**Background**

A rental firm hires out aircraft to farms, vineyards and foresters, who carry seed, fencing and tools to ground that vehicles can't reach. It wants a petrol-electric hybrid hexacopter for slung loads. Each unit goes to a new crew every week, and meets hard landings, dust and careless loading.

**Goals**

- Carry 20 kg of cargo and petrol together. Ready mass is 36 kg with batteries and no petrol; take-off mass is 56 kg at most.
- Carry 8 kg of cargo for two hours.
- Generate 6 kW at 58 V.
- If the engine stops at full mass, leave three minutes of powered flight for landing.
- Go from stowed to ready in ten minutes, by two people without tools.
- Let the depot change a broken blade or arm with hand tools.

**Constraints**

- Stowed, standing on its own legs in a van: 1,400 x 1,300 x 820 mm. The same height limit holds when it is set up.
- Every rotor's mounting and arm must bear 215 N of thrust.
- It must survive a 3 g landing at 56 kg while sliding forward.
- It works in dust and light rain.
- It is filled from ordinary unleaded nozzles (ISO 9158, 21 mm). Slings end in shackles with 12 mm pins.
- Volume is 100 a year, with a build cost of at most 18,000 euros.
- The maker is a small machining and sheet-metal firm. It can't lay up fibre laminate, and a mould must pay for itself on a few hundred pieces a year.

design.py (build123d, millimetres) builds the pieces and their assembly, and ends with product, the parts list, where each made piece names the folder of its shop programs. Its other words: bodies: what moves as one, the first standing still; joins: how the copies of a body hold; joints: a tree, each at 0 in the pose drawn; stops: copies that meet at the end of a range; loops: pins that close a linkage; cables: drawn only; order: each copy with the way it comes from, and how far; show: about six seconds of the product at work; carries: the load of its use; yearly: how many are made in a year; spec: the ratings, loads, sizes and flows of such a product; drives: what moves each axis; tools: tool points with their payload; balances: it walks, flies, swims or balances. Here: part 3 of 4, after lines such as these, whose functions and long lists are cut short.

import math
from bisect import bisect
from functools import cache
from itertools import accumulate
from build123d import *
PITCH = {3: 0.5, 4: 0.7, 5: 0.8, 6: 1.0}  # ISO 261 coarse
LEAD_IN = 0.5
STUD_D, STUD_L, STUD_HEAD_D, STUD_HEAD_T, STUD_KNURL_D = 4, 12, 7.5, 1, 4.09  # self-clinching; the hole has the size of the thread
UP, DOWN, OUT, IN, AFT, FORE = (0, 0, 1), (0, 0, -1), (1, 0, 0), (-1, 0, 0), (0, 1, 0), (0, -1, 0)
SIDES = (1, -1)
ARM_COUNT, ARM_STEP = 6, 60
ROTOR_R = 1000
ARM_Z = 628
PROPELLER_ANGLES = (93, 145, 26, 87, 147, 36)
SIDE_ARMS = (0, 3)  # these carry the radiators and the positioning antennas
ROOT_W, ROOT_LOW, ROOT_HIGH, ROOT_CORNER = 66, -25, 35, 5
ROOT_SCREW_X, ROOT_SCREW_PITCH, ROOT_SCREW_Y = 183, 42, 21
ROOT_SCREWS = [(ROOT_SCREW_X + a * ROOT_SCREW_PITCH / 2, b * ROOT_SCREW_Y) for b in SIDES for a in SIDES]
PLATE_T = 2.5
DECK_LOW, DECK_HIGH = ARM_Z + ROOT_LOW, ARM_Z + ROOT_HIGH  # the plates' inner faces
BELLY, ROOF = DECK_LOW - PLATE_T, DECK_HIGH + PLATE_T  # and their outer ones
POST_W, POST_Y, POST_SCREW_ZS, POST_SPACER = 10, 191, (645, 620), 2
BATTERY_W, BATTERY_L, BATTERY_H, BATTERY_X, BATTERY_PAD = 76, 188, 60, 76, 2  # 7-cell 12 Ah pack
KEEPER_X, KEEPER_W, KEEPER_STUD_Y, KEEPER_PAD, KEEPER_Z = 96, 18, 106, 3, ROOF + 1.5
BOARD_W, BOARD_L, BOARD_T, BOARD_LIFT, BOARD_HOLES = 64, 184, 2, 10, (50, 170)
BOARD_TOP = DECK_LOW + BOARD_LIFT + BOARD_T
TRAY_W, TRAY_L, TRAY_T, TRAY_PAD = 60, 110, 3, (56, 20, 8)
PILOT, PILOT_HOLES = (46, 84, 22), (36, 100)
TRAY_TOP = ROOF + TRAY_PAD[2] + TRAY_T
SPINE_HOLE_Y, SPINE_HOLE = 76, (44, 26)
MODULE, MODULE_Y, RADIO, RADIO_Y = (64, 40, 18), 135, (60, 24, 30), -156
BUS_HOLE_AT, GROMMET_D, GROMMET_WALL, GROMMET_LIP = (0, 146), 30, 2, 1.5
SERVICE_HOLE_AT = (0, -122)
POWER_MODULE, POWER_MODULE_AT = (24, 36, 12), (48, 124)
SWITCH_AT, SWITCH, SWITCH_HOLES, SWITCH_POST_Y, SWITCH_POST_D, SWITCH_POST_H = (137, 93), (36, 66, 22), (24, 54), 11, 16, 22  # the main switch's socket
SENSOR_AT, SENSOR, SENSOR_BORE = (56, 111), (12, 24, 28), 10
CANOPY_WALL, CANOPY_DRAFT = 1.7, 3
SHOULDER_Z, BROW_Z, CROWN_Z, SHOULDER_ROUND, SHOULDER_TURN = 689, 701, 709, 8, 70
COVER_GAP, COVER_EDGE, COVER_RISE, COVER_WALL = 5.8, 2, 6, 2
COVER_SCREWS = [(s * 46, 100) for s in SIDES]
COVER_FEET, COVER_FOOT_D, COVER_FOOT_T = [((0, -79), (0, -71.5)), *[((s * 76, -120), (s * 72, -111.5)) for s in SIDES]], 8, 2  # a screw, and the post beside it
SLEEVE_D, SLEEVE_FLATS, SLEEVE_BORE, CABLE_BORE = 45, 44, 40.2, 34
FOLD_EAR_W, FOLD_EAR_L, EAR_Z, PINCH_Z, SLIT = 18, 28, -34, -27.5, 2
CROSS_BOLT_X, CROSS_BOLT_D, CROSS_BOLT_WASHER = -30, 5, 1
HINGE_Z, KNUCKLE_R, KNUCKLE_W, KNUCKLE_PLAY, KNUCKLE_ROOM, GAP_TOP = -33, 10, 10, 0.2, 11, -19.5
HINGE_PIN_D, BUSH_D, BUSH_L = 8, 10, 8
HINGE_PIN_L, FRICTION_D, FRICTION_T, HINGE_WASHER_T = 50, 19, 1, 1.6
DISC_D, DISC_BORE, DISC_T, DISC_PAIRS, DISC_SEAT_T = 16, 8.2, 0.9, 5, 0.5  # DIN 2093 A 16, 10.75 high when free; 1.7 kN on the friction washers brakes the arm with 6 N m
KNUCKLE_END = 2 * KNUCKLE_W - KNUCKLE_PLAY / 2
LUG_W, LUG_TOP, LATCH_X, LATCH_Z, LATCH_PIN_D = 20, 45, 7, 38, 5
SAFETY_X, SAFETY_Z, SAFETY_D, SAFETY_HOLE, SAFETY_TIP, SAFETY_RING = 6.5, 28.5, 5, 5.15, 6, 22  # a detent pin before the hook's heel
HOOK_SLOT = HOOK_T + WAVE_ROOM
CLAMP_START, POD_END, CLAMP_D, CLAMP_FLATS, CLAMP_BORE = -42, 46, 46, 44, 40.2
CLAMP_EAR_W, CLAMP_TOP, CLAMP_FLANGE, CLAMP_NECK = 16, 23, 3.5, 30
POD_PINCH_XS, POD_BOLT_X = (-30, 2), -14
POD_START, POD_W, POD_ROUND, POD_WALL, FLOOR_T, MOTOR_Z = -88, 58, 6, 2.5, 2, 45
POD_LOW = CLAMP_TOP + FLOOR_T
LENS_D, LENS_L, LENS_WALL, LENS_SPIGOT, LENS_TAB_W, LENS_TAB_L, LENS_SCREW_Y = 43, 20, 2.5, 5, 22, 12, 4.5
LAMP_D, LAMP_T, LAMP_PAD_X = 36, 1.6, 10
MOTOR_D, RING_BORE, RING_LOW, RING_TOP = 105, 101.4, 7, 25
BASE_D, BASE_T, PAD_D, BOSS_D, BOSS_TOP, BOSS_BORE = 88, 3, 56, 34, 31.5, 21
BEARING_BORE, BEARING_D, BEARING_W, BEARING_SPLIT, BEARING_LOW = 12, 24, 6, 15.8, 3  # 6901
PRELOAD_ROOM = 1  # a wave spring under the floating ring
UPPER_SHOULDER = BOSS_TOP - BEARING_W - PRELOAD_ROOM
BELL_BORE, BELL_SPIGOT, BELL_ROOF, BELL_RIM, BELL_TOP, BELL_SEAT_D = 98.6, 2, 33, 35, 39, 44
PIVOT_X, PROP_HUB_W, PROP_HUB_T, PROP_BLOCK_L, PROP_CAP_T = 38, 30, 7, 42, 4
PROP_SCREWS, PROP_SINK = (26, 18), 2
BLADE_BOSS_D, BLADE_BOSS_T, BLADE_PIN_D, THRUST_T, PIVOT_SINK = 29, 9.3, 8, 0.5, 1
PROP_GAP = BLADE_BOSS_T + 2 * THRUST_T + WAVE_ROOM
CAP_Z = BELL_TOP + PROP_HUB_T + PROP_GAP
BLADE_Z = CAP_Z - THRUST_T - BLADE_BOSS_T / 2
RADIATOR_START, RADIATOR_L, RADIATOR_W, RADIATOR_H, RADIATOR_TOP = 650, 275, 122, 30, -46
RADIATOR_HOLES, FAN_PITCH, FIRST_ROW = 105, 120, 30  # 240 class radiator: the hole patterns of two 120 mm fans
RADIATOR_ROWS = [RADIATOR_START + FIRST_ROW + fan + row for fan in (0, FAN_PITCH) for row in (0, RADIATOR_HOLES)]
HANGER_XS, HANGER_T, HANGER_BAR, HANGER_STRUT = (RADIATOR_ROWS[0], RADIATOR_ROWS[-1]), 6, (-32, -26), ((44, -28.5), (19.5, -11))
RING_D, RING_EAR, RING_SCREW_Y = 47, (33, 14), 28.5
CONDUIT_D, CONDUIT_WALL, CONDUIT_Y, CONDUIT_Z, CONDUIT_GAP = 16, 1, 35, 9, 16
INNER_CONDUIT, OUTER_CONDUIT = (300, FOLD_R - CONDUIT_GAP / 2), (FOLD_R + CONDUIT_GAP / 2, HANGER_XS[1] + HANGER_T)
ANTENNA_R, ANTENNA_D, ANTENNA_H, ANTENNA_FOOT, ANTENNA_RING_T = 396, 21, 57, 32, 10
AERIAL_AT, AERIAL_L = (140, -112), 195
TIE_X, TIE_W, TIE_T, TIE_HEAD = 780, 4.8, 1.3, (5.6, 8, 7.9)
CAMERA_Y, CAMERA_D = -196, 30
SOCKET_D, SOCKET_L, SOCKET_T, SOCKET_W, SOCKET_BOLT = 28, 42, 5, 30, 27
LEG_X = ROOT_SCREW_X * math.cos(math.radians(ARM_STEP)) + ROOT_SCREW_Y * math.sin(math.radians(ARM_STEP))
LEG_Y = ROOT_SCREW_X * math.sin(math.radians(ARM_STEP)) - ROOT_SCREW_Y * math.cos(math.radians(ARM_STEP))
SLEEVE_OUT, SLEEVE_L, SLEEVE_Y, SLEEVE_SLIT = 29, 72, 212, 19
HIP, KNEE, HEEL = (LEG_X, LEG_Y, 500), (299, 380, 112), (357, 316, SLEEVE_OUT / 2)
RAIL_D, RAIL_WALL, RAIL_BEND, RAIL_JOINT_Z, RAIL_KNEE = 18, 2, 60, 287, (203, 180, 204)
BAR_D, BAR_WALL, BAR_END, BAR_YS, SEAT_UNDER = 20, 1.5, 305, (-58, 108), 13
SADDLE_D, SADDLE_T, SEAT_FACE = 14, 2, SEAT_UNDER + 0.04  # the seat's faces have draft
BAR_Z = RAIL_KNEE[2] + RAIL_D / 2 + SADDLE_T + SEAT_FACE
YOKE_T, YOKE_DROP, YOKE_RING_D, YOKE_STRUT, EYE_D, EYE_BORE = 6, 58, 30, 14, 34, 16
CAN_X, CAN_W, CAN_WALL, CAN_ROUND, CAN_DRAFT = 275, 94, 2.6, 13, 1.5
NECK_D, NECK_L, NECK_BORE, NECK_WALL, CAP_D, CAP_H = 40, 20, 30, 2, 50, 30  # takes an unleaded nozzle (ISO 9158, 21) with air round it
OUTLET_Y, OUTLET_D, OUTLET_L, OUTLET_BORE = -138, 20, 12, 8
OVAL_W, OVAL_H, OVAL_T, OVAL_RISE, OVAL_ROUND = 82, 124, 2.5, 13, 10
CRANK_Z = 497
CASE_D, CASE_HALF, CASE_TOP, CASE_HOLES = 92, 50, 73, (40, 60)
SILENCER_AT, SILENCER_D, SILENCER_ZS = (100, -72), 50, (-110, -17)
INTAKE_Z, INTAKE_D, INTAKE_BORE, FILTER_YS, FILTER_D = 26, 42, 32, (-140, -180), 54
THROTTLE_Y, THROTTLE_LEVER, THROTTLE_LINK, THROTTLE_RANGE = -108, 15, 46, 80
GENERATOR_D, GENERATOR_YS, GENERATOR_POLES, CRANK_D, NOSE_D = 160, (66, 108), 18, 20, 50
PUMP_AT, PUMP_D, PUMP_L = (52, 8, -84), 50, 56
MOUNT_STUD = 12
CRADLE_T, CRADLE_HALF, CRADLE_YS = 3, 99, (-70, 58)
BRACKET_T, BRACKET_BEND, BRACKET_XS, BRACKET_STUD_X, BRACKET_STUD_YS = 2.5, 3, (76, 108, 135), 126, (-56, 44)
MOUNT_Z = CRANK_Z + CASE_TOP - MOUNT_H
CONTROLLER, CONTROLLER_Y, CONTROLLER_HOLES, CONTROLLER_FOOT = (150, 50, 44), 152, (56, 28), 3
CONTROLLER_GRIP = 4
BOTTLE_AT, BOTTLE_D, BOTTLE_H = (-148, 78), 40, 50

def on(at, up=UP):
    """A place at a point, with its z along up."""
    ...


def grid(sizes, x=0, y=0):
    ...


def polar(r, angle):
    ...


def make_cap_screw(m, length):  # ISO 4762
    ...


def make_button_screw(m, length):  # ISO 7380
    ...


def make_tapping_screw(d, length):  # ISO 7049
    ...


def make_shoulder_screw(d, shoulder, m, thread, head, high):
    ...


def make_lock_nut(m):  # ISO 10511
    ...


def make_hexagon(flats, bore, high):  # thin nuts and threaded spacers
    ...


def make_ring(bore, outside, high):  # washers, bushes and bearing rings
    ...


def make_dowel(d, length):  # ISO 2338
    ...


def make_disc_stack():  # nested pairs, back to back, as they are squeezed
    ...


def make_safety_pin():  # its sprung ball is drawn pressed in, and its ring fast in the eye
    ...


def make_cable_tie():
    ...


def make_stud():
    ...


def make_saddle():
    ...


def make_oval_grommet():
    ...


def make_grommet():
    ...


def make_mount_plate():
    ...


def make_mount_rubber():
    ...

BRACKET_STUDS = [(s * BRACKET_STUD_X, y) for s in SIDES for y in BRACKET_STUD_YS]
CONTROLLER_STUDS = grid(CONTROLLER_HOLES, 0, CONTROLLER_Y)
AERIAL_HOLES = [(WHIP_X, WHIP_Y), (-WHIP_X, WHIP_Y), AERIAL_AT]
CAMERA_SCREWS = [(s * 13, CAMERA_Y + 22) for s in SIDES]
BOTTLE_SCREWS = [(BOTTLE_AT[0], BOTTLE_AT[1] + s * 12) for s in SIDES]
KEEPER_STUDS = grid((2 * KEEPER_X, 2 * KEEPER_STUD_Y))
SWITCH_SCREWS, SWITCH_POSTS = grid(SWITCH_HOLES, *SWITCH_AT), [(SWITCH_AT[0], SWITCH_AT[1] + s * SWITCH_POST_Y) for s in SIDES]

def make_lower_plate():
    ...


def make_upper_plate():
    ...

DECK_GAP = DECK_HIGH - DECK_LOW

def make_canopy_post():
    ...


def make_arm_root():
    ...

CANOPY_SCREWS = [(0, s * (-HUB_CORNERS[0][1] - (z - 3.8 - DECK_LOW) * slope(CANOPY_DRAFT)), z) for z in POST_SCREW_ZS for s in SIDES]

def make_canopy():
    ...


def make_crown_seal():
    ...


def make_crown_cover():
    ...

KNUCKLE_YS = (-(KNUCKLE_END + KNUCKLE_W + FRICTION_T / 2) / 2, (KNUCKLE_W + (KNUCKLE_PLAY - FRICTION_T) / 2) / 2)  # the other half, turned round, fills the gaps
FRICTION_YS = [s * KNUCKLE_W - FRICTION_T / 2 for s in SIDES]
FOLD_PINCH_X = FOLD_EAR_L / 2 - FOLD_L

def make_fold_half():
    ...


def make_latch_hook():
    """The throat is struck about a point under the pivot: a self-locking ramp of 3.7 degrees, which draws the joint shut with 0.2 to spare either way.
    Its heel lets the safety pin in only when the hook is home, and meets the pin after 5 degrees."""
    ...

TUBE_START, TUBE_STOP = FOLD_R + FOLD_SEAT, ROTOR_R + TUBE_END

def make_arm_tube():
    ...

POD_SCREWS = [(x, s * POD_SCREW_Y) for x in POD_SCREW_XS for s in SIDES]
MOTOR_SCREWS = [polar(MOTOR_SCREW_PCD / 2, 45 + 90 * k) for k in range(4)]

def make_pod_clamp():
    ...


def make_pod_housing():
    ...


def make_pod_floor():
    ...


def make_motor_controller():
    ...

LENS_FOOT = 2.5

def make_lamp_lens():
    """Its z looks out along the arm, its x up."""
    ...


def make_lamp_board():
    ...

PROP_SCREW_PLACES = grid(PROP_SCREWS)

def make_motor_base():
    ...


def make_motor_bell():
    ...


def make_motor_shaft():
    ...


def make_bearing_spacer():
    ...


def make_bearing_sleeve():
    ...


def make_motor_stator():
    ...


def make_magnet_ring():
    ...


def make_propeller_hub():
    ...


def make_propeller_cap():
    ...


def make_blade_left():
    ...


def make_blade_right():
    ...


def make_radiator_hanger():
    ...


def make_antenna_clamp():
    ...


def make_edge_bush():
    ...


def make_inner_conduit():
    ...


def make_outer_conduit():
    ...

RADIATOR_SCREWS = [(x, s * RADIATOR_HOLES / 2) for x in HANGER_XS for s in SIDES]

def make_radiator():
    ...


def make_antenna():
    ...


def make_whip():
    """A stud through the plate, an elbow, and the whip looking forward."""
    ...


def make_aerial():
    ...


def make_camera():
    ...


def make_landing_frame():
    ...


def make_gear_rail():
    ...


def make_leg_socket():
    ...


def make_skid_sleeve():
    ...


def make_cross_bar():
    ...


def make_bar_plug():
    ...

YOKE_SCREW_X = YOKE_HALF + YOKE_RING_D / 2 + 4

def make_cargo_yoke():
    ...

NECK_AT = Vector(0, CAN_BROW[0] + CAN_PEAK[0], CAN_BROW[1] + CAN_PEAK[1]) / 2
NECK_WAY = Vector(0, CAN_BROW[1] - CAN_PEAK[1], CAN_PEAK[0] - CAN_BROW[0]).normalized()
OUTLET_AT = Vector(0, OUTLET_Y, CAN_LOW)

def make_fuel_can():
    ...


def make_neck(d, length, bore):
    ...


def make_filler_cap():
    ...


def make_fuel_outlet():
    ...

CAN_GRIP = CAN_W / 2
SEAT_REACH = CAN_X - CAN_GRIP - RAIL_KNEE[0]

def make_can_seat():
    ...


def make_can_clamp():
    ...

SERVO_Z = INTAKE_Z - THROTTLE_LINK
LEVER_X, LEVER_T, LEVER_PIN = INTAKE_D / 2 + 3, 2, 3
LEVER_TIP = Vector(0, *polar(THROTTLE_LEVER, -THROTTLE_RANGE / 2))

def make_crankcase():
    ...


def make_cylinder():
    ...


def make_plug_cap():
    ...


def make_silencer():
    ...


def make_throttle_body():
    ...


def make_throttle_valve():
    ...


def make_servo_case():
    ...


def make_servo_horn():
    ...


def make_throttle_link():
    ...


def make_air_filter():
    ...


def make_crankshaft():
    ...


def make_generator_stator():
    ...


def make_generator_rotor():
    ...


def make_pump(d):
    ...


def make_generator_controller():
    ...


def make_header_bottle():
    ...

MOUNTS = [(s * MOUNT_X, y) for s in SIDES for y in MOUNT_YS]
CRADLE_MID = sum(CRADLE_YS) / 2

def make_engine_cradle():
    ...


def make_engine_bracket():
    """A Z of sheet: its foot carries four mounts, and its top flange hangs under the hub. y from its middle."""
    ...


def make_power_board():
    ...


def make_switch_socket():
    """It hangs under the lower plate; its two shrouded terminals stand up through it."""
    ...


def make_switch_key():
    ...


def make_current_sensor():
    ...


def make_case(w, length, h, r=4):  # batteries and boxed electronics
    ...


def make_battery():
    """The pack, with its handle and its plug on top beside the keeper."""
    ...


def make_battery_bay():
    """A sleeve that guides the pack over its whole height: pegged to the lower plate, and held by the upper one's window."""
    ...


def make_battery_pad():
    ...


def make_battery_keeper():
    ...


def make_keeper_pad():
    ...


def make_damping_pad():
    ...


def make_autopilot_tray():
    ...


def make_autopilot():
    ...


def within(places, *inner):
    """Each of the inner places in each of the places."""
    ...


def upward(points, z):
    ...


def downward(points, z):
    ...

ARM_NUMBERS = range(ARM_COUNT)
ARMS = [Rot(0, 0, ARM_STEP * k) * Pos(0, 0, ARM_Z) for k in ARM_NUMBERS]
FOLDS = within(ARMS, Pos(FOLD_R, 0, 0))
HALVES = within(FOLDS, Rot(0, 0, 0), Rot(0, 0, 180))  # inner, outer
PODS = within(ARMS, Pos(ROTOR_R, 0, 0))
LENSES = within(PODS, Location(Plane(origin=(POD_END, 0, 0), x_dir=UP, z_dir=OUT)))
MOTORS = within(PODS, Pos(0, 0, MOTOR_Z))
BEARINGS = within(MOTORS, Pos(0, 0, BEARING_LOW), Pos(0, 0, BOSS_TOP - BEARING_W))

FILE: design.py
ROTORS = [m * Rot(0, 0, angle - ARM_STEP * k) for k, (m, angle) in enumerate(zip(MOTORS, PROPELLER_ANGLES))]
PIVOTS = within(ROTORS, *[Rot(0, 0, turn) * Pos(PIVOT_X, 0, BLADE_Z) for turn in (0, 180)])
HANDS = [1 if k % 2 else -1 for k in ARM_NUMBERS]  # 1: anticlockwise from above
COOLERS = [ARMS[k] for k in SIDE_ARMS]
HANGERS = [Location(Plane(origin=(s * x + HANGER_T / 2, 0, ARM_Z), x_dir=FORE, z_dir=IN)) for s in SIDES for x in HANGER_XS]
ANTENNA_CLAMPS = [Location(Plane(origin=(s * ANTENNA_R + ANTENNA_RING_T / 2, 0, ARM_Z), x_dir=FORE, z_dir=IN)) for s in SIDES]
CONDUITS = [Pos(0, CONDUIT_Y, CONDUIT_Z) * arm for arm in COOLERS]
LEG_SIGNS = [(1, 1), (-1, 1), (-1, -1), (1, -1)]
SOCKETS = [Location(Plane(origin=(a * LEG_X, b * LEG_Y, BELLY), x_dir=(b * polar(1, ARM_STEP)[0], a * polar(1, ARM_STEP)[1], 0), z_dir=DOWN)) for a, b in LEG_SIGNS]
SOCKET_SCREWS = within(SOCKETS, *upward([(s * ROOT_SCREW_PITCH / 2, 0) for s in SIDES], SOCKET_T))
BELLY_SCREWS = [p for p in within(ARMS, *downward(ROOT_SCREWS, ROOT_LOW - PLATE_T)) if min((p.position - s.position).length for s in SOCKET_SCREWS) > 2 * SOCKET_T]
POSTS = [Rot(0, 0, turn) * Pos(0, POST_Y, DECK_LOW) for turn in (0, 180)]
GEAR = [Rot(0, 0, 0), Rot(0, 0, 180)]  # right, left
BAR_ENDS = [(s, y) for s in SIDES for y in BAR_YS]
SEATS = [Location(Plane(origin=(s * (CAN_X - CAN_GRIP), y, BAR_Z), x_dir=(0, s, 0), z_dir=(s, 0, 0))) for s, y in BAR_ENDS]
RAIL_SEATS = [Pos(s * RAIL_KNEE[0], y, RAIL_KNEE[2]) for s, y in BAR_ENDS]
CAN_CLAMPS = [Location(Plane(origin=(s * (CAN_X + CAN_GRIP), y, BAR_Z), x_dir=(0, -s, 0), z_dir=(-s, 0, 0))) for s, y in BAR_ENDS]
CANS = [Pos(s * CAN_X, 0, 0) for s in SIDES]
YOKE = Pos(-YOKE_T / 2, sum(BAR_YS) / 2, BAR_Z) * Location(Plane.YZ)
ENGINE = Pos(0, 0, CRANK_Z)
CYLINDERS = within([ENGINE], Rot(0, 0, 0), Rot(0, 180, 0))
THROTTLE_AT, SERVO_AT = Vector(0, THROTTLE_Y, CRANK_Z + INTAKE_Z), Vector(0, THROTTLE_Y, CRANK_Z + SERVO_Z)
LINK_AT = SERVO_AT + LEVER_TIP + Vector(LEVER_X + LEVER_T + 0.1, 0, 0)
CRADLE_Z = CRANK_Z + CASE_TOP
BATTERIES, KEEPERS = ([(s * x, 0) for s in SIDES] for x in (BATTERY_X, KEEPER_X))

if __name__ == "__main__":
    m3x8, m3x12, m4x8, m4x12 = make_button_screw(3, 8), make_cap_screw(3, 12), make_button_screw(4, 8), make_button_screw(4, 12)
    m4x16, nut4, nut5 = make_cap_screw(4, 16), make_lock_nut(4), make_lock_nut(5)
    cross_bolt, cross_washer = make_shoulder_screw(CROSS_BOLT_D, SLEEVE_FLATS + CROSS_BOLT_WASHER, 4, 8, 9, 4), make_ring(5.3, 10, CROSS_BOLT_WASHER)

    def copies_at(piece, places):
        return [place * piece for place in places]

    assembly = Compound(children=[
        Pos(0, 0, BELLY) * make_lower_plate(),  # Lower plate-1
        Pos(0, 0, DECK_HIGH) * make_upper_plate(),  # Upper plate-1
        *copies_at(make_arm_root(), ARMS),  # Arm root
        *copies_at(m4x12, BELLY_SCREWS),  # Lower plate screw
        *copies_at(m4x12, within(ARMS, *upward(ROOT_SCREWS, ROOT_HIGH + PLATE_T))),  # Upper plate screw
        *copies_at(make_canopy_post(), POSTS),  # Canopy post
        *copies_at(m4x8, within(POSTS, on((0, 0, -PLATE_T), DOWN), on((0, 0, DECK_GAP + PLATE_T)))),  # Post screw
        Pos() * make_canopy(),  # Canopy-1
        *copies_at(m4x12, [on(p, AFT if p[1] > 0 else FORE) for p in CANOPY_SCREWS]),  # Canopy screw
        *copies_at(make_ring(4.3, 8, POST_SPACER), within(POSTS, on((0, POST_W / 2, POST_SCREW_ZS[1] - DECK_LOW), AFT))),  # Canopy spacer
        Pos(0, 0, CROWN_Z) * make_crown_seal(),  # Crown seal-1
        Pos(0, 0, CROWN_Z + COVER_GAP) * make_crown_cover(),  # Crown cover-1
        *copies_at(make_tapping_screw(2.9, 9.5), downward(COVER_SCREWS, CROWN_Z - CANOPY_WALL)),  # Cover screw
        *copies_at(make_button_screw(3, 10), upward([p for p, _ in COVER_FEET], CROWN_Z + COVER_FOOT_T)),  # Cover bolt
        *copies_at(make_lock_nut(3), downward([p for p, _ in COVER_FEET], CROWN_Z - CANOPY_WALL)),  # Cover nut
        *copies_at(make_grommet(), upward([BUS_HOLE_AT, SERVICE_HOLE_AT], BELLY)),  # Grommet
        *copies_at(make_oval_grommet(), [Pos(0, s * SPINE_HOLE_Y, DECK_HIGH) for s in SIDES]),  # Oval grommet
        *copies_at(make_stud(), downward(BRACKET_STUDS + CONTROLLER_STUDS, DECK_LOW) + upward(KEEPER_STUDS, DECK_HIGH)),  # Plate stud
        *copies_at(make_fold_half(), HALVES),  # Fold half
        *copies_at(make_ring(HINGE_PIN_D + 0.03, BUSH_D, BUSH_L), within(HALVES, *[on((0, y - BUSH_L / 2, HINGE_Z), AFT) for y in KNUCKLE_YS])),  # Hinge bush

        *copies_at(make_ring(DISC_BORE, FRICTION_D, FRICTION_T), within(FOLDS, *[on((0, y, HINGE_Z), AFT) for y in FRICTION_YS])),  # Friction washer
        *copies_at(make_ring(DISC_BORE, 18, DISC_SEAT_T), within(FOLDS, on((0, KNUCKLE_END, HINGE_Z), AFT))),  # Spring seat
        *copies_at(make_disc_stack(), within(FOLDS, on((0, KNUCKLE_END + DISC_SEAT_T, HINGE_Z), AFT))),  # Hinge disc springs
        *copies_at(make_shoulder_screw(HINGE_PIN_D, HINGE_PIN_L, 6, 11, 13, 5.5), within(FOLDS, on((0, HINGE_PIN_L - KNUCKLE_END, HINGE_Z), AFT))),  # Hinge pin
        *copies_at(make_ring(6.4, 18, HINGE_WASHER_T), within(FOLDS, on((0, -KNUCKLE_END, HINGE_Z), FORE))),  # Hinge washer
        *copies_at(make_lock_nut(6), within(FOLDS, on((0, -KNUCKLE_END - HINGE_WASHER_T, HINGE_Z), FORE))),  # Hinge nut
        *copies_at(make_dowel(LATCH_PIN_D, LUG_W), within(HALVES, on((-LATCH_X, -LUG_W / 2, LATCH_Z), AFT))),  # Latch pin
        *copies_at(make_latch_hook(), within(FOLDS, Pos(-LATCH_X, HOOK_SLOT / 2, LATCH_Z) * Location(Plane.XZ))),  # Latch hook
        *copies_at(make_ring(5.3, 10, 0.5), within(FOLDS, on((-LATCH_X, -HOOK_SLOT / 2, LATCH_Z), AFT))),  # Latch wave washer
        *copies_at(make_safety_pin(), within(FOLDS, Location(Plane(origin=(-SAFETY_X, LUG_W / 2, SAFETY_Z), x_dir=OUT, z_dir=AFT)))),  # Safety pin
        *copies_at(make_cap_screw(5, 20), within(HALVES, on((FOLD_PINCH_X, FOLD_EAR_W / 2, PINCH_Z), AFT))),  # Fold pinch screw
        *copies_at(cross_washer, within(HALVES, on((CROSS_BOLT_X, SLEEVE_FLATS / 2, 0), AFT))),  # Fold washer
        *copies_at(cross_bolt, within(HALVES, on((CROSS_BOLT_X, SLEEVE_FLATS / 2 + CROSS_BOLT_WASHER, 0), AFT))),  # Fold bolt
        *copies_at(nut4, within(HALVES, on((CROSS_BOLT_X, -SLEEVE_FLATS / 2, 0), FORE))),  # Fold nut
        *copies_at(make_arm_tube(), ARMS),  # Arm tube
        *copies_at(make_pod_clamp(), PODS),  # Pod clamp
        *copies_at(m4x16, within(PODS, *[on((x, CLAMP_EAR_W / 2, PINCH_Z), AFT) for x in POD_PINCH_XS])),  # Pod pinch screw
        *copies_at(cross_washer, within(PODS, on((POD_BOLT_X, CLAMP_FLATS / 2, 0), AFT))),  # Pod washer
        *copies_at(cross_bolt, within(PODS, on((POD_BOLT_X, CLAMP_FLATS / 2 + CROSS_BOLT_WASHER, 0), AFT))),  # Pod bolt
        *copies_at(nut4, within(PODS, on((POD_BOLT_X, -CLAMP_FLATS / 2, 0), FORE))),  # Pod nut
        *copies_at(make_pod_floor(), within(PODS, Pos(0, 0, CLAMP_TOP))),  # Pod floor
        *copies_at(make_motor_controller(), within(PODS, Pos(0, 0, POD_LOW))),  # Motor controller
        *copies_at(make_pod_housing(), PODS),  # Pod housing
        *copies_at(m3x12, within(PODS, *downward(POD_SCREWS[2:], CLAMP_TOP - CLAMP_FLANGE))),  # Pod screw
        *copies_at(m3x8, within(PODS, *downward(POD_SCREWS[:2], CLAMP_TOP))),  # Floor screw
        *copies_at(make_lamp_lens(), LENSES),  # Lamp lens
        *copies_at(make_lamp_board(), within(LENSES, Pos(0, 0, -LAMP_T))),  # Lamp board
        *copies_at(m3x8, within(LENSES, *upward([(PINCH_Z, s * LENS_SCREW_Y) for s in SIDES], LENS_FOOT))),  # Lens screw
        *copies_at(make_motor_base(), MOTORS),  # Motor base
        *copies_at(m4x8, within(MOTORS, *downward(MOTOR_SCREWS, -POD_WALL))),  # Motor screw
        *copies_at(make_motor_stator(), within(MOTORS, Pos(0, 0, RING_LOW))),  # Motor stator
        *copies_at(make_ring(BEARING_SPLIT + 0.4, BEARING_D, BEARING_W), BEARINGS),  # Bearing outer ring
        *copies_at(make_ring(BEARING_BORE, BEARING_SPLIT, BEARING_W), BEARINGS),  # Bearing inner ring
        *copies_at(make_ring(19.5, 23.7, PRELOAD_ROOM), within(MOTORS, Pos(0, 0, UPPER_SHOULDER))),  # Bearing wave spring
        *copies_at(make_motor_shaft(), ROTORS),  # Motor shaft
        *copies_at(make_bearing_spacer(), within(ROTORS, Pos(0, 0, BOSS_TOP))),  # Bearing spacer
        *copies_at(make_bearing_sleeve(), within(ROTORS, Pos(0, 0, BEARING_LOW + BEARING_W))),  # Bearing sleeve
        *copies_at(make_ring(5.3, 15, 1.2), within(ROTORS, on((0, 0, BEARING_LOW), DOWN))),  # Shaft washer
        *copies_at(make_button_screw(5, 10), within(ROTORS, on((0, 0, BEARING_LOW - 1.2), DOWN))),  # Shaft screw
        *copies_at(make_magnet_ring(), within(ROTORS, Pos(0, 0, RING_LOW))),  # Magnet ring
        *copies_at(make_motor_bell(), ROTORS),  # Motor bell
        *copies_at(make_propeller_hub(), within(ROTORS, Pos(0, 0, BELL_TOP))),  # Propeller hub
        *copies_at(make_propeller_cap(), within(ROTORS, Pos(0, 0, CAP_Z))),  # Propeller cap
        *copies_at(make_button_screw(4, 25), within(ROTORS, *upward(PROP_SCREW_PLACES, CAP_Z + PROP_CAP_T - PROP_SINK))),  # Propeller screw
        *copies_at(make_shoulder_screw(BLADE_PIN_D, PIVOT_SINK + PROP_GAP + PROP_CAP_T, 6, 6, 13, 3), within(PIVOTS, Pos(0, 0, CAP_Z + PROP_CAP_T - BLADE_Z))),  # Blade bolt
        *copies_at(make_ring(BLADE_PIN_D + 0.2, BLADE_BOSS_D - 1, THRUST_T), within(PIVOTS, Pos(0, 0, -BLADE_BOSS_T / 2 - THRUST_T), Pos(0, 0, BLADE_BOSS_T / 2))),  # Thrust washer
        *copies_at(make_ring(8.4, 16, 0.5), within(PIVOTS, Pos(0, 0, CAP_Z - PROP_GAP - BLADE_Z))),  # Blade wave washer
        *copies_at(make_blade_left(), [p for n, p in enumerate(PIVOTS) if HANDS[n // 2] > 0]),  # Blade left
        *copies_at(make_blade_right(), [p for n, p in enumerate(PIVOTS) if HANDS[n // 2] < 0]),  # Blade right
        *copies_at(make_ring(BLADE_PIN_D + 0.03, BUSH_D, BUSH_L), within(PIVOTS, Pos(0, 0, -BUSH_L / 2))),  # Blade bush
        *copies_at(make_radiator_hanger(), HANGERS),  # Radiator hanger
        *copies_at(m3x12, within(HANGERS, on((RING_SCREW_Y, RING_EAR[1] / 2, HANGER_T / 2), AFT))),  # Hanger screw
        *copies_at(make_radiator(), COOLERS),  # Radiator
        *copies_at(make_cap_screw(3, 25), within(COOLERS, *upward(RADIATOR_SCREWS, HANGER_BAR[1]))),  # Radiator screw
        COOLERS[0] * Location(Plane(origin=(TIE_X, 0, 0), x_dir=FORE, z_dir=OUT)) * make_cable_tie(),  # Cable tie-1
        *copies_at(make_antenna_clamp(), ANTENNA_CLAMPS),  # Antenna clamp
        *copies_at(m3x12, within(ANTENNA_CLAMPS, on((RING_SCREW_Y, RING_EAR[1] / 2, ANTENNA_RING_T / 2), AFT))),  # Antenna clamp screw
        *copies_at(make_inner_conduit(), CONDUITS),  # Inner conduit
        *copies_at(make_outer_conduit(), CONDUITS),  # Outer conduit
        *copies_at(make_edge_bush(), within(CONDUITS, *[on((x, 0, 0), end) for xs in (INNER_CONDUIT, OUTER_CONDUIT) for x, end in zip(xs, (IN, OUT))])),  # Edge bush
        *copies_at(make_antenna(), within(COOLERS, Pos(ANTENNA_R, 0, ANTENNA_FOOT))),  # Positioning antenna
        *copies_at(make_whip(), [Pos(*p, BELLY) for p in AERIAL_HOLES[:2]]),  # Whip antenna
        Pos(*AERIAL_AT, BELLY) * make_aerial(),  # Telemetry antenna-1
        *copies_at(make_hexagon(10, 6, 3.2), upward(AERIAL_HOLES, DECK_LOW)),  # Antenna nut
        Pos(0, CAMERA_Y, BELLY) * make_camera(),  # Camera-1
        *copies_at(make_button_screw(3, 6), upward(CAMERA_SCREWS + BOTTLE_SCREWS, DECK_LOW)),  # Fitting screw
        *copies_at(make_leg_socket(), SOCKETS),  # Leg socket
        *copies_at(m4x16, SOCKET_SCREWS),  # Socket screw
        *copies_at(make_cap_screw(5, 35), within(SOCKETS, on((0, (SOCKET_D - 1) / 2, SOCKET_BOLT), AFT))),  # Leg bolt
        *copies_at(nut5, within(SOCKETS, on((0, (1 - SOCKET_D) / 2, SOCKET_BOLT), FORE))),  # Leg nut
        *copies_at(make_landing_frame(), GEAR),  # Landing frame
        *copies_at(make_gear_rail(), GEAR),  # Gear rail
        *copies_at(make_skid_sleeve(), within(GEAR, *[Location(Plane(origin=(HEEL[0], s * SLEEVE_Y, HEEL[2]), x_dir=OUT, z_dir=AFT)) for s in SIDES])),  # Skid sleeve
        *copies_at(make_cross_bar(), [Pos(0, y, BAR_Z) for y in BAR_YS]),  # Cross bar
        *copies_at(make_bar_plug(), [on((s * BAR_END, y, BAR_Z), (s, 0, 0)) for s, y in BAR_ENDS]),  # Bar plug
        YOKE * make_cargo_yoke(),  # Cargo yoke-1
        *copies_at(m3x12, within([YOKE], *[on((s * YOKE_SCREW_X, 7, YOKE_T / 2), AFT) for s in SIDES])),  # Yoke screw
        *copies_at(make_can_seat(), SEATS),  # Can seat
        *copies_at(make_cap_screw(5, 55), within(SEATS, on((0, SEAT_FACE, -SEAT_REACH), AFT))),  # Bar bolt
        *copies_at(make_saddle(), within(RAIL_SEATS, Pos(0, 0, RAIL_D / 2)) + within(RAIL_SEATS, Rot(180, 0, 0) * Pos(0, 0, RAIL_D / 2))),  # Saddle washer
        *copies_at(nut5, within(RAIL_SEATS, on((0, 0, -RAIL_D / 2 - SADDLE_T), DOWN))),  # Bar nut
        *copies_at(make_fuel_can(), CANS),  # Fuel can
        *copies_at(make_neck(NECK_D, NECK_L, NECK_BORE), within(CANS, on(NECK_AT, NECK_WAY))),  # Filler neck
        *copies_at(make_neck(OUTLET_D, OUTLET_L, OUTLET_BORE), within(CANS, on(OUTLET_AT, DOWN))),  # Outlet neck
        *copies_at(make_filler_cap(), within(CANS, on(NECK_AT + NECK_WAY * NECK_L, NECK_WAY))),  # Filler cap
        *copies_at(make_fuel_outlet(), [c * Location(Plane(origin=OUTLET_AT + Vector(DOWN) * OUTLET_L, x_dir=tail, z_dir=DOWN)) for c, tail in zip(CANS, (IN, FORE))]),  # Fuel outlet
        *copies_at(make_can_clamp(), CAN_CLAMPS),  # Can clamp
        *copies_at(make_button_screw(6, 40), within(CAN_CLAMPS, on((0, 0, -OVAL_RISE), DOWN))),  # Can screw
        ENGINE * make_crankcase(),  # Crankcase-1
        *copies_at(make_cylinder(), CYLINDERS),  # Cylinder
        *copies_at(make_plug_cap(), within([ENGINE], *GEAR)),  # Plug cap
        *copies_at(make_silencer(), [ENGINE * Pos(s * SILENCER_AT[0], SILENCER_AT[1], 0) for s in SIDES]),  # Silencer
        ENGINE * make_throttle_body(),  # Throttle body-1
        ENGINE * on((0, FILTER_YS[0], INTAKE_Z), FORE) * make_air_filter(),  # Air filter-1
        Pos(THROTTLE_AT) * make_throttle_valve(),  # Throttle valve-1
        Pos(SERVO_AT) * make_servo_case(),  # Throttle servo-1
        Pos(SERVO_AT) * make_servo_horn(),  # Servo horn-1
        Pos(LINK_AT) * make_throttle_link(),  # Throttle link-1
        ENGINE * make_crankshaft(),  # Crankshaft-1
        ENGINE * on((0, GENERATOR_YS[0] + 4, 0), AFT) * make_generator_stator(),  # Generator stator-1
        ENGINE * on((0, GENERATOR_YS[0], 0), AFT) * make_generator_rotor(),  # Generator rotor-1
        ENGINE * on(PUMP_AT, OUT) * make_pump(PUMP_D - 4),  # Fuel pump-1
        ENGINE * on((-PUMP_AT[0], *PUMP_AT[1:]), IN) * make_pump(PUMP_D),  # Coolant pump-1
        Pos(0, CONTROLLER_Y, BELLY) * make_generator_controller(),  # Generator controller-1
        *copies_at(nut4, downward(CONTROLLER_STUDS, BELLY - CONTROLLER_GRIP)),  # Controller nut
        Pos(*BOTTLE_AT, BELLY) * make_header_bottle(),  # Header bottle-1
        Pos(0, 0, CRADLE_Z) * make_engine_cradle(),  # Engine cradle-1
        *copies_at(make_cap_screw(5, 14), upward(grid(CASE_HOLES), CRADLE_Z + CRADLE_T)),  # Engine screw
        *copies_at(make_engine_bracket(), within([Pos(0, CRADLE_MID, 0)], *GEAR)),  # Engine bracket
        *copies_at(make_mount_plate(), upward(MOUNTS, MOUNT_Z) + downward(MOUNTS, CRADLE_Z)),  # Mount plate
        *copies_at(make_mount_rubber(), upward(MOUNTS, MOUNT_Z)),  # Mount rubber
        *copies_at(make_lock_nut(6), downward(MOUNTS, MOUNT_Z - BRACKET_T) + upward(MOUNTS, CRADLE_Z + CRADLE_T)),  # Mount nut
        *copies_at(nut4, downward(BRACKET_STUDS, BELLY - BRACKET_T)),  # Bracket nut
        Pos(0, 0, DECK_LOW + BOARD_LIFT) * make_power_board(),  # Power board-1
        Pos(*SWITCH_AT, BELLY) * make_switch_socket(),  # Main switch socket-1
        Pos(*SWITCH_AT, BELLY - SWITCH[2]) * make_switch_key(),  # Main switch key-1
        *copies_at(make_button_screw(3, 6), upward(SWITCH_SCREWS, DECK_LOW)),  # Switch screw
        Pos(*SENSOR_AT, DECK_LOW) * make_current_sensor(),  # Current sensor-1
        *copies_at(make_hexagon(5.5, 3, BOARD_LIFT), upward(grid(BOARD_HOLES), DECK_LOW)),  # Board post
        *copies_at(make_button_screw(3, 6), downward(grid(BOARD_HOLES), BELLY) + upward(grid(BOARD_HOLES), BOARD_TOP)),  # Board screw
        *copies_at(make_battery_bay(), upward(BATTERIES, DECK_LOW)),  # Battery bay
        *copies_at(make_battery_pad(), upward(BATTERIES, DECK_LOW)),  # Battery pad
        *copies_at(make_battery(), within(GEAR, Pos(BATTERY_X, 0, DECK_LOW + BATTERY_PAD))),  # Battery
        *copies_at(make_battery_keeper(), upward(KEEPERS, KEEPER_Z)),  # Battery keeper
        *copies_at(make_keeper_pad(), upward(KEEPERS, KEEPER_Z - KEEPER_PAD)),  # Keeper pad
        *copies_at(make_ring(4.3, 10, KEEPER_Z - ROOF), upward(KEEPER_STUDS, ROOF)),  # Keeper spacer
        *copies_at(nut4, upward(KEEPER_STUDS, KEEPER_Z + PLATE_T)),  # Keeper nut
        *copies_at(make_damping_pad(), [Pos(0, s * 32, ROOF) for s in SIDES]),  # Damping pad
        Pos(0, 0, TRAY_TOP - TRAY_T) * make_autopilot_tray(),  # Autopilot tray-1
        Pos(0, 0, TRAY_TOP) * make_autopilot(),  # Autopilot-1
        *copies_at(make_button_screw(3, 6), upward(grid(PILOT_HOLES), TRAY_TOP + 3)),  # Autopilot screw
        Pos(0, -MODULE_Y, ROOF) * make_case(*MODULE),  # Positioning receiver-1
        Pos(0, MODULE_Y, ROOF) * make_case(*MODULE),  # Converter-1
        *copies_at(make_case(*POWER_MODULE), [Pos(s * POWER_MODULE_AT[0], POWER_MODULE_AT[1], ROOF) for s in SIDES]),  # Power module
        Pos(0, RADIO_Y, DECK_LOW) * make_case(*RADIO),  # Radio-1
    ])


# ================================================================ the product
def made(finish, material, **more):
    return {"material": material, "finish": finish, **more}


def bought(name, finish, grams=None, material=None, **more):
    return {"bought": name, "finish": finish, **({"grams": grams} if grams else {}), **({"material": material} if material else {}), **more}


def thread(d, start, along, length, male=False, pitch=None):
    return {"male": male, "d": d, "pitch": pitch or PITCH[d], "from": list(start), "to": list(Vector(start) + Vector(along) * length)}


AL6061, AL7075, AL5052, NYLON = "aluminium 6061-T6", "aluminium 7075-T6", "aluminium 5052-H32", "PA6-GF30"
BLACK, SILVER, RED, BLADE_GREY, BLACK_PLASTIC, BRIGHT, DARK = "#17181a paint", "aluminium", "#c4260f paint", "#2b2c21 plastic", "#17181a plastic", "stainless steel", "blackened steel"
CAN_RED = "#b3200f plastic"
GENERATOR_SET = "hybrid generator set: water-cooled injected two-stroke twin engine 124 cc, brushless starter motor and generator 6 kW 58 V, throttle servo"
MOTOR_SET = "frameless outrunner motor 96 x 16, 100 rpm/V, 58 V, 45 A continuous, 80 A peak"
MOUNT = "silicone rubber buffer mount 20 x 20, two studs M6 x 12"  # the front ones stand over the silencers
BUSH = "wrapped PTFE-lined bush 8 x 10 x 8"
MAIN_SWITCH = "battery disconnect switch 80 V 300 A: latching pull-out key with a 300 A fuse, anti-spark precharge and an interlock contact"

PIECES = {
    "Lower plate": made(BLACK, AL7075), "Upper plate": made(BLACK, AL7075), "Arm root": made("#202123 paint", "aluminium A356"), "Battery bay": made(BLACK_PLASTIC, "PA12"), "Canopy post": made(BLACK, AL6061),
    "Canopy": made(RED, "ABS"), "Crown seal": made("black rubber", "foam"), "Crown cover": made(RED, "PA12"),
    "Fold half": made(BLACK, AL7075), "Latch hook": made(DARK, "stainless steel 420"), "Arm tube": made("#1d1e20 paint", AL7075),
    "Pod clamp": made(SILVER, AL6061), "Pod floor": made(SILVER, AL6061), "Pod housing": made(SILVER, AL6061), "Lamp lens": made("#63dcae plastic", "PC"), "Lamp board": made("white", "FR4"),
    "Motor base": made(SILVER, AL6061), "Motor shaft": made(BRIGHT, "stainless steel 303"), "Bearing spacer": made(BRIGHT, "stainless steel 303"),
    "Bearing sleeve": made(BRIGHT, "stainless steel 303"), "Motor bell": made(SILVER, AL6061),
    "Propeller hub": made(SILVER, AL6061), "Propeller cap": made(SILVER, AL6061), "Blade left": made(BLADE_GREY, "PPS-GF40"), "Blade right": made(BLADE_GREY, "PPS-GF40"),
    "Radiator hanger": made(BLACK, AL6061), "Antenna clamp": made(BLACK, AL6061), "Inner conduit": made(BLACK, AL6061), "Outer conduit": made(BLACK, AL6061),
    "Leg socket": made(BLACK, AL6061), "Landing frame": made(BLACK, AL6061), "Gear rail": made(BLACK, AL6061), "Skid sleeve": made("black rubber", "rubber EPDM"),
    "Cross bar": made(BLACK, AL6061), "Bar plug": made(BLACK, AL6061), "Cargo yoke": made(BLACK, AL6061), "Can seat": made(BLACK_PLASTIC, NYLON), "Can clamp": made(BLACK_PLASTIC, NYLON),
    "Fuel can": made(CAN_RED, "HDPE"),
    "Engine cradle": made(BLACK, AL6061), "Engine bracket": made(BLACK, AL5052), "Power board": made("green", "FR4"),
    "Battery pad": made("black rubber", "foam"), "Battery keeper": made(BLACK, AL7075), "Keeper pad": made("black rubber", "foam"), "Damping pad": made("black rubber", "foam"), "Autopilot tray": made(BLACK, AL6061),
}
for piece, words in PIECES.items():
    words["folder"] = piece.lower().replace(" ", "_")
# Every machine screw without a lock nut and every antenna stud has a nylon locking patch (DIN 267-28), which the names leave out
for size, finish, names in (
        ("ISO7380 M3x6", DARK, ("Fitting screw", "Board screw", "Autopilot screw", "Switch screw")), ("ISO7380 M3x8", BRIGHT, ("Floor screw", "Lens screw")),
        ("ISO7380 M3x10", BRIGHT, ("Cover bolt",)), ("ISO10511 M3", BRIGHT, ("Cover nut",)),
        ("ISO7380 M4x8", DARK, ("Post screw", "Motor screw")), ("ISO7380 M4x12", BRIGHT, ("Canopy screw",)), ("ISO7380 M4x12", DARK, ("Lower plate screw", "Upper plate screw")),
        ("ISO7380 M5x10", BRIGHT, ("Shaft screw",)), ("ISO4762 M3x12", DARK, ("Pod screw", "Hanger screw", "Antenna clamp screw", "Yoke screw")),
        ("ISO4762 M3x25", DARK, ("Radiator screw",)), ("ISO4762 M4x16", DARK, ("Pod pinch screw", "Socket screw")), ("ISO7380 M4x25", BRIGHT, ("Propeller screw",)), ("ISO7089 M5", BRIGHT, ("Fold washer", "Pod washer")),
        ("ISO4762 M5x14", BRIGHT, ("Engine screw",)), ("ISO4762 M5x20", DARK, ("Fold pinch screw",)), ("ISO4762 M5x35", DARK, ("Leg bolt",)), ("ISO4762 M5x55", DARK, ("Bar bolt",)), ("ISO7380 M6x40", DARK, ("Can screw",)),
        ("ISO10511 M4", BRIGHT, ("Fold nut", "Pod nut", "Bracket nut", "Controller nut", "Keeper nut")), ("ISO7040 M5", DARK, ("Leg nut", "Bar nut")), ("ISO7040 M6", DARK, ("Hinge nut", "Mount nut")), ("ISO4035 M6", BRIGHT, ("Antenna nut",)),
        ("TAPPING 2.9x9.5", BRIGHT, ("Cover screw",)), ("ISO2338 5x20", BRIGHT, ("Latch pin",)), ("DIN137 M5", BRIGHT, ("Latch wave washer",)), ("DIN137 M8", BRIGHT, ("Blade wave washer",)),
        ("BEARING 6901", BRIGHT, ("Bearing outer ring", "Bearing inner ring"))):
    PIECES.update({name: bought(size, finish) for name in names})
PIECES.update({
    "Grommet": bought("rubber grommet 30 x 26, sheet 2.5", "black rubber", 2, "rubber NBR"),
    "Oval grommet": bought("oval rubber grommet for a slot 44 x 26, sheet 2.5", "black rubber", 3, "rubber NBR"),
    "Plate stud": bought("hardened self-clinching stud M4 x 12 with raised head and knurled shank", "zinc steel", 1.5, "zinc steel", threads=[thread(STUD_D, (0, 0, STUD_L), DOWN, STUD_L - PLATE_T - LEAD_IN, True)]),
    "Saddle washer": bought("saddle washer for 18 mm tube, M5", BLACK, 1, "aluminium"),
    "Main switch socket": bought(MAIN_SWITCH, BLACK_PLASTIC, 120, "PBT-GF30", threads=[thread(3, (*p, 0), DOWN, 5) for p in grid(SWITCH_HOLES)]), "Main switch key": bought(MAIN_SWITCH, BLACK_PLASTIC, 110, "PBT-GF30"),
    "Current sensor": bought("Hall ring current sensor 300 A, 5 V", BLACK_PLASTIC, 20, "PBT-GF30"),
    "Canopy spacer": bought("nylon spacer 4.3 x 8 x 2", BLACK_PLASTIC, 0.1, "PA6"),
    "Cable tie": bought("weatherproof black nylon tie, 4.8 wide, cut off at its head", BLACK_PLASTIC, 1.45, "PA66"),
    "Hinge bush": bought(BUSH, "bronze", 1.7, "steel"),
    "Hinge pin": bought("shoulder screw ISO 7379 8 x 50, M6", DARK, 27, "steel", threads=[thread(6, (0, 0, -HINGE_PIN_L), DOWN, 11, True)]),
    "Hinge disc springs": bought("stack of ten stainless disc springs DIN 2093 A 16 x 8.2 x 0.9, nested in pairs, 10.75 high when free", DARK, 10.5, "stainless spring steel 301"),
    "Spring seat": bought("hardened shim washer 8.2 x 18 x 0.5", DARK, 0.8, "steel"),
    "Friction washer": bought("friction washer 8.2 x 19 x 1, resin-bonded brake lining", "#33302a plastic", 0.4, "phenolic"),
    "Hinge washer": bought("large washer ISO 7093 M6, 6.4 x 18 x 1.6", BRIGHT, 2.8, "stainless steel"),
    "Safety pin": bought("detent pin 5 x 20 with ring, stainless, 12 kN double shear", DARK, 6.4, "stainless steel 304"),
    **{name: bought("shoulder screw 5 x 45, M4, 12.9, zinc flake ISO 10683", "zinc steel", 9, "steel", threads=[thread(4, (0, 0, -SLEEVE_FLATS - CROSS_BOLT_WASHER), DOWN, 8, True)]) for name in ("Fold bolt", "Pod bolt")},
    "Bearing wave spring": bought("bearing preload wave spring 19.5 x 23.7, 2 high when free, 40 N at 1 high", BRIGHT, 0.4, "spring steel"),
    "Blade bush": bought(BUSH, "bronze", 1.7, "steel"),
    "Blade bolt": bought("low-head shoulder screw 8 x 16, M6 x 6", BRIGHT, 10, "stainless steel", threads=[thread(6, (0, 0, -PIVOT_SINK - PROP_GAP - PROP_CAP_T), DOWN, 6, True)]),
    "Thrust washer": bought("nylon thrust washer 8.2 x 28 x 0.5", BLACK_PLASTIC, 0.3, "PA6"),
    "Shaft washer": bought("large washer ISO 7093 M5, 5.3 x 15 x 1.2", BRIGHT, 1.5, "stainless steel"),
    "Edge bush": bought("push-in cable bush for 14 mm bore", BLACK_PLASTIC, 0.4, "PA6"),
    "Keeper spacer": bought("aluminium spacer 4.3 x 10 x 1.5", SILVER, 0.3, "aluminium"),
    "Board post": bought("nickel-plated brass hexagon standoff M3 x 10", BRIGHT, 1.7, "brass", threads=[thread(3, (0, 0, 0), UP, BOARD_LIFT)]),
    "Motor stator": bought(MOTOR_SET, "copper", 400, "electrical steel and copper"),
    "Magnet ring": bought(MOTOR_SET, DARK, 140, "steel and neodymium"),
    "Motor controller": bought("potted sensorless brushless motor controller 14S 58 V, 80 A, with sockets and a 12 V lamp output", BLACK_PLASTIC, 110, "potting resin"),
    "Radiator": bought("aluminium radiator, 240 class, with two compression fittings for 8 x 12 hose and a temperature sensor", "#101112 paint", 380, "aluminium", threads=[thread(3, (x, s * RADIATOR_HOLES / 2, RADIATOR_TOP), DOWN, 9) for x in RADIATOR_ROWS for s in SIDES]),
    "Positioning antenna": bought("helical GNSS antenna with M5 stud", BLACK_PLASTIC, 19, "ABS", threads=[thread(5, (0, 0, 0), DOWN, 8, True)]),
    "Whip antenna": bought("elbow whip antenna 2.4 GHz with M6 bulkhead stud", BLACK_PLASTIC, 20, "ABS", threads=[thread(6, (0, 0, 0), UP, 8, True)]),
    "Telemetry antenna": bought("whip antenna 900 MHz with M6 bulkhead stud", BLACK_PLASTIC, 16, "ABS", threads=[thread(6, (0, 0, 0), UP, 8, True)]),
    "Camera": bought("pilot's view camera 5 V 1 W, on its foot", SILVER, 35, "aluminium", threads=[thread(3, (x, y - CAMERA_Y, 0), DOWN, 6) for x, y in CAMERA_SCREWS]),
    "Filler neck": bought("spin-weld tank neck, 40 mm thread, 30 bore", CAN_RED, 12, "HDPE", threads=[thread(NECK_D, (0, 0, NECK_L), DOWN, NECK_L - 2, True, 4)]),
    "Outlet neck": bought("spin-weld tank neck, 20 mm thread", CAN_RED, 3, "HDPE", threads=[thread(OUTLET_D, (0, 0, OUTLET_L), DOWN, OUTLET_L - 2, True, 3)]),
    "Filler cap": bought("lockable vented fuel cap 40 mm with gasket", "#26272a plastic", 40, "PA6", threads=[thread(NECK_D, (0, 0, 0), DOWN, NECK_L - 4, False, 4)]),

    "Fuel outlet": bought("fuel outlet cap 20 mm with gasket, filter, level sensor and a self-closing push-in coupling for 6 mm hose", "#33302a plastic", 22, "PA6", threads=[thread(OUTLET_D, (0, 0, 0), DOWN, OUTLET_L - 2, False, 3)]),
    "Crankcase": bought(GENERATOR_SET, "#4a4b4d paint", 1250, "aluminium", threads=[thread(5, (*p, CASE_TOP), DOWN, 14) for p in grid(CASE_HOLES)]),
    "Cylinder": bought(GENERATOR_SET, "#6d6e6c paint", 720, "aluminium"), "Plug cap": bought(GENERATOR_SET, BLACK_PLASTIC, 45, "PPS"), "Silencer": bought(GENERATOR_SET, "#8b7a5c paint", 260, "stainless steel"),
    "Throttle body": bought(GENERATOR_SET, SILVER, 210, "aluminium"), "Air filter": bought(GENERATOR_SET, RED, 60, "aluminium"), "Throttle valve": bought(GENERATOR_SET, "brass", 16, "brass"),
    "Throttle servo": bought(GENERATOR_SET, BLACK_PLASTIC, 56, "PA6"), "Servo horn": bought(GENERATOR_SET, SILVER, 3, "aluminium"), "Throttle link": bought(GENERATOR_SET, BRIGHT, 5, "stainless steel"),
    "Crankshaft": bought(GENERATOR_SET, BRIGHT, 870, "steel"), "Generator stator": bought(GENERATOR_SET, "copper", 1500, "electrical steel and copper"), "Generator rotor": bought(GENERATOR_SET, SILVER, 950, "steel and aluminium"),
    "Fuel pump": bought(GENERATOR_SET, BLACK_PLASTIC, 170, "PPS"), "Coolant pump": bought(GENERATOR_SET, BLACK_PLASTIC, 200, "PPS"),
    "Generator controller": bought("generator controller 58 V 110 A: rectifier, starter driver, ignition and injection, charge current limit, kill input, CAN", BLACK, 620, "aluminium"),
    "Header bottle": bought("coolant header bottle 50 ml with pressure cap and two brass inserts", "white plastic", 30, "PP", threads=[thread(3, (x - BOTTLE_AT[0], y - BOTTLE_AT[1], 0), DOWN, 7) for x, y in BOTTLE_SCREWS]),
    "Mount plate": bought(MOUNT, "zinc steel", 7, "zinc steel", threads=[thread(6, (0, 0, 0), DOWN, MOUNT_STUD, True)]), "Mount rubber": bought(MOUNT, "black rubber", 6, "silicone, 55 shore a"),
    "Battery": bought("hard-cased lithium battery pack 7S 25.9 V 12 Ah 25C, with handle, protection, thermistor and anti-spark plug", "#2a3f6b plastic", 1900, "lithium polymer"),
    "Autopilot": bought("autopilot with inertial sensors and barometer, two supply inputs, 5 V 3 W", "#e07a1f plastic", 80, "ABS"),
    "Positioning receiver": bought("dual-antenna RTK satellite receiver 5 V 2 W", SILVER, 55, "aluminium"),
    "Converter": bought("potted DC converter 58 V to 12 V 5 A", BLACK, 75, "aluminium"),
    "Power module": bought("autopilot power module 58 V to 5 V 3 A", BLACK, 20, "aluminium"),
    "Radio": bought("control, telemetry and video radio 5 V 4 W, with a switched output", SILVER, 70, "aluminium"),
})


def copies(name, count, first=1):
    return [f"{name}-{n}" for n in range(first, first + count)]


def of(name, k, count=1):
    """Arm k's copies of a piece, of which each arm has count."""
    return copies(name, count, k * count + 1)


def one(name, k):
    return f"{name}-{k + 1}"


def blades(k):
    return of("Blade left" if HANDS[k] > 0 else "Blade right", k // 2, 2)


def point(place, p=(0, 0, 0)):
    return [round(v, 3) for v in (place * Pos(p)).position]


def way(k, v):
    return [round(c, 6) for c in Vector(v).rotate(Axis.Z, ARM_STEP * k)]


def put(names, side=None, travel=None, **more):
    return {"put": [names] if isinstance(names, str) else names, **({"from": list(side), "travel": travel} if side else {}), **more}


def group(name, side, travel, *steps, **more):
    return [{"group": name, "steps": [s for step in steps for s in (step if isinstance(step, list) else [step])]}, put("@" + name, side, travel, **more)]


def fold_half_steps(k, n):
    turn = k + 3 * n
    bushes = of("Hinge bush", 2 * k + n, 2)
    return [put(one("Fold half", 2 * k + n)), put(bushes[0], way(turn, FORE), 12), put(bushes[1], way(turn, AFT), 20)]


def fold_screw_steps(k, n):
    turn, half = k + 3 * n, 2 * k + n
    return [put(one("Fold washer", half), way(turn, AFT), 10), put(one("Fold bolt", half), way(turn, AFT), 60), put(one("Fold pinch screw", half), way(turn, AFT), 30), put(one("Fold nut", half), way(turn, FORE), 12)]


def arm_steps(k):
    """Motor, pod, tube and fold of one arm, built on the bench and pinned to its root."""
    n, outer, inner = k + 1, of("Bearing outer ring", k, 2), of("Bearing inner ring", k, 2)
    cooler = []
    if k in SIDE_ARMS:
        c = SIDE_ARMS.index(k)
        cooler = [*[put(h, way(k, IN), x - TUBE_START + 10) for h, x in zip(of("Radiator hanger", c, 2)[::-1], HANGER_XS[::-1])], put(of("Hanger screw", c, 2), UP, 15),
                  put(one("Radiator", c), DOWN, 20), put(of("Radiator screw", c, 4), UP, 30)]
    return [*group(f"inner fold {n}", way(k, OUT), 70, fold_half_steps(k, 0), put(of("Friction washer", k, 2), way(k, OUT), 25),
                   put(one("Latch hook", k), UP, 30), put(one("Latch wave washer", k), UP, 20), put(one("Latch pin", 2 * k), way(k, AFT), 25)),
            *fold_screw_steps(k, 0),
            *group(f"outer arm {n}", way(k, OUT), 40,
                   put(one("Motor base", k)), put([outer[0], inner[0]], DOWN, 15), put(one("Bearing sleeve", k), UP, 30), put(one("Bearing wave spring", k), UP, 15),
                   put([outer[1], inner[1]], UP, 15), put(one("Motor stator", k), UP, 35),
                   group(f"bell {n}", UP, 45, put(one("Motor bell", k)), put(one("Motor shaft", k), UP, 45), put(one("Magnet ring", k), DOWN, 30), put(one("Bearing spacer", k), DOWN, 35)),
                   put(one("Shaft washer", k), DOWN, 10), put(one("Shaft screw", k), DOWN, 15), put(one("Pod housing", k), DOWN, 30), put(of("Motor screw", k, 4), DOWN, 25),
                   group(f"controller {n}", DOWN, 35, put(one("Pod floor", k)), put(one("Motor controller", k), UP, 10)), put(of("Floor screw", k, 2), DOWN, 12),
                   put(one("Pod clamp", k), DOWN, 10), put(of("Pod screw", k, 4), DOWN, 15),
                   put(one("Arm tube", k), way(k, IN), 110), put(one("Pod washer", k), way(k, AFT), 10), put(one("Pod bolt", k), way(k, AFT), 60),
                   put(of("Pod pinch screw", k, 2), way(k, AFT), 30), put(one("Pod nut", k), way(k, FORE), 12),
                   group(f"lamp {n}", way(k, OUT), 12, put(one("Lamp lens", k)), put(one("Lamp board", k), way(k, IN), 10)), put(of("Lens screw", k, 2), way(k, OUT), 25), cooler,
                   group(f"outer fold {n}", way(k, IN), 70, fold_half_steps(k, 1)), fold_screw_steps(k, 1)),
            *group(f"hinge pin {n}", way(k, AFT), 65, put(one("Hinge pin", k)), put(one("Hinge disc springs", k), way(k, FORE), 65), put(one("Spring seat", k), way(k, FORE), 55)),
            put(one("Hinge washer", k), way(k, FORE), 15), put(one("Hinge nut", k), way(k, FORE), 15), put(one("Latch pin", 2 * k + 1), way(k, AFT), 25), put(one("Safety pin", k), way(k, AFT), 30)]


def propeller_steps(k):
    washers = of("Thrust washer", k, 4)
    return [*group(f"propeller {k + 1}", UP, 10, put(one("Propeller hub", k)), put(of("Blade wave washer", k, 2), UP, 15), put(washers[::2], UP, 15),
                   *[group(f"blade {k + 1}{letter}", UP, 25, put(blade), put(bush, UP, 12)) for letter, blade, bush in zip("ab", blades(k), of("Blade bush", k, 2))],
                   put(washers[1::2], UP, 10), put(one("Propeller cap", k), UP, 10), put(of("Blade bolt", k, 2), UP, 30)),
            put(of("Propeller screw", k, 4), UP, 35)]


GENERATOR_PARTS = [c for name, words in PIECES.items() if words.get("bought") == GENERATOR_SET for c in copies(name, 2 if name in ("Cylinder", "Plug cap", "Silencer") else 1)]
CONDUIT_LENGTHS = (("Inner conduit", INNER_CONDUIT), ("Outer conduit", OUTER_CONDUIT))
ORDER = [
    put("Lower plate-1"), put(copies("Plate stud", 8), UP, 15), put(copies("Grommet", 2), UP, 10), put(copies("Board post", 4), UP, 10), put(copies("Board screw", 4), DOWN, 10),
    put(copies("Battery bay", 2), UP, 10), put("Power board-1", UP, 70), put(copies("Board screw", 4, 5), UP, 10), put("Main switch socket-1", DOWN, 30), put(copies("Switch screw", 4), UP, 10),
    put(copies("Canopy post", 2), UP, 10), put(["Post screw-1", "Post screw-3"], DOWN, 12),
    put(copies("Arm root", ARM_COUNT), UP, 10),
    put(copies("Lower plate screw", len(BELLY_SCREWS)), DOWN, 15), put(copies("Leg socket", 4), DOWN, 10), put(copies("Socket screw", 8), DOWN, 20),
    put([*copies("Whip antenna", 2), "Telemetry antenna-1", "Camera-1", "Header bottle-1", "Generator controller-1"], DOWN, 15),
    put([*copies("Antenna nut", 3), *copies("Fitting screw", 4)], UP, 15), put(copies("Controller nut", 4), DOWN, 50),
    *group("generator", DOWN, 60, put(GENERATOR_PARTS),
           group("cradle", UP, 45, put("Engine cradle-1"), *[put([one("Mount plate", m), one("Mount rubber", m), one("Mount plate", m + 8)], DOWN, 15) for m in range(len(MOUNTS))],
                 put(copies("Mount nut", 8, 9), UP, 15), put(copies("Engine bracket", 2), DOWN, 70), put(copies("Mount nut", 8), DOWN, 15)), put(copies("Engine screw", 4), UP, 45)),
    put(copies("Bracket nut", 4), DOWN, 230),
    put([*copies("Battery pad", 2), "Radio-1", "Current sensor-1"], UP, 70), *group("upper deck", UP, 10, put("Upper plate-1"), put(copies("Plate stud", 4, 9), DOWN, 15), put(copies("Oval grommet", 2), UP, 10)),
    put([*copies("Upper plate screw", 24), "Post screw-2", "Post screw-4"], UP, 15),
    *group("undercarriage", DOWN, 250, put("Cargo yoke-1"),
           *[group(f"bar {n + 1}", OUT, 320, put(one("Cross bar", n)), put(one("Bar plug", n), OUT, 25), put(one("Bar plug", n + 2), IN, 25)) for n in range(2)],
           put(copies("Yoke screw", 2), UP, 15), put(copies("Can seat", 2), OUT, 125), put(copies("Can seat", 2, 3), IN, 125),
           *[group(f"gear {n + 1}", None, None, put(one("Landing frame", n)), put(one("Gear rail", n), DOWN, 60), put(of("Skid sleeve", n, 2), (s, 0, 0), 30), put(of("Saddle washer", n, 2), UP, 10),
                   path=[[0, 0, -60], [s * 240, 0, 0]]) for n, s in enumerate(SIDES)],
           put(copies("Bar bolt", 4), UP, 60), put(copies("Saddle washer", 4, 5), DOWN, 15), put(copies("Bar nut", 4), DOWN, 15)),
    *[step for n, s in enumerate(SOCKETS) for side in [Vector(point(s, AFT)) - Vector(point(s))] for step in (put(one("Leg bolt", n), tuple(side), 38), put(one("Leg nut", n), tuple(-side), 10))],
    *[step for n, s in enumerate(SIDES) for step in (*group(f"can {n + 1}", (s, 0, 0), 100, put(one("Fuel can", n)), put(one("Filler neck", n), tuple(NECK_WAY), 10), put(one("Outlet neck", n), DOWN, 10),
                                                            put(one("Filler cap", n), tuple(NECK_WAY), 22), put(one("Fuel outlet", n), DOWN, 15)),
                                                     put(of("Can clamp", n, 2), (s, 0, 0), 35), put(of("Can screw", n, 2), (s, 0, 0), 45))],
    *[put(one("Antenna clamp", c), way(k, OUT), 90) for c, k in enumerate(SIDE_ARMS)], put(copies("Antenna clamp screw", 2), UP, 15), put(copies("Positioning antenna", 2), UP, 12),
    *[step for k in ARM_NUMBERS for step in arm_steps(k)],
    *[step for c, k in enumerate(SIDE_ARMS) for n, (name, (start, _)) in enumerate(CONDUIT_LENGTHS) for step in group(
        f"conduit {2 * c + n + 1}", way(k, OUT), ROTOR_R + 80 - start, put(one(name, c)), *[put(bush, way(k, end), 10) for bush, end in zip(of("Edge bush", 2 * c + n, 2), (IN, OUT))])],
    put([*copies("Damping pad", 2), "Positioning receiver-1", "Converter-1", *copies("Power module", 2)], UP, 10), put("Cable tie-1", in_place="tied"),
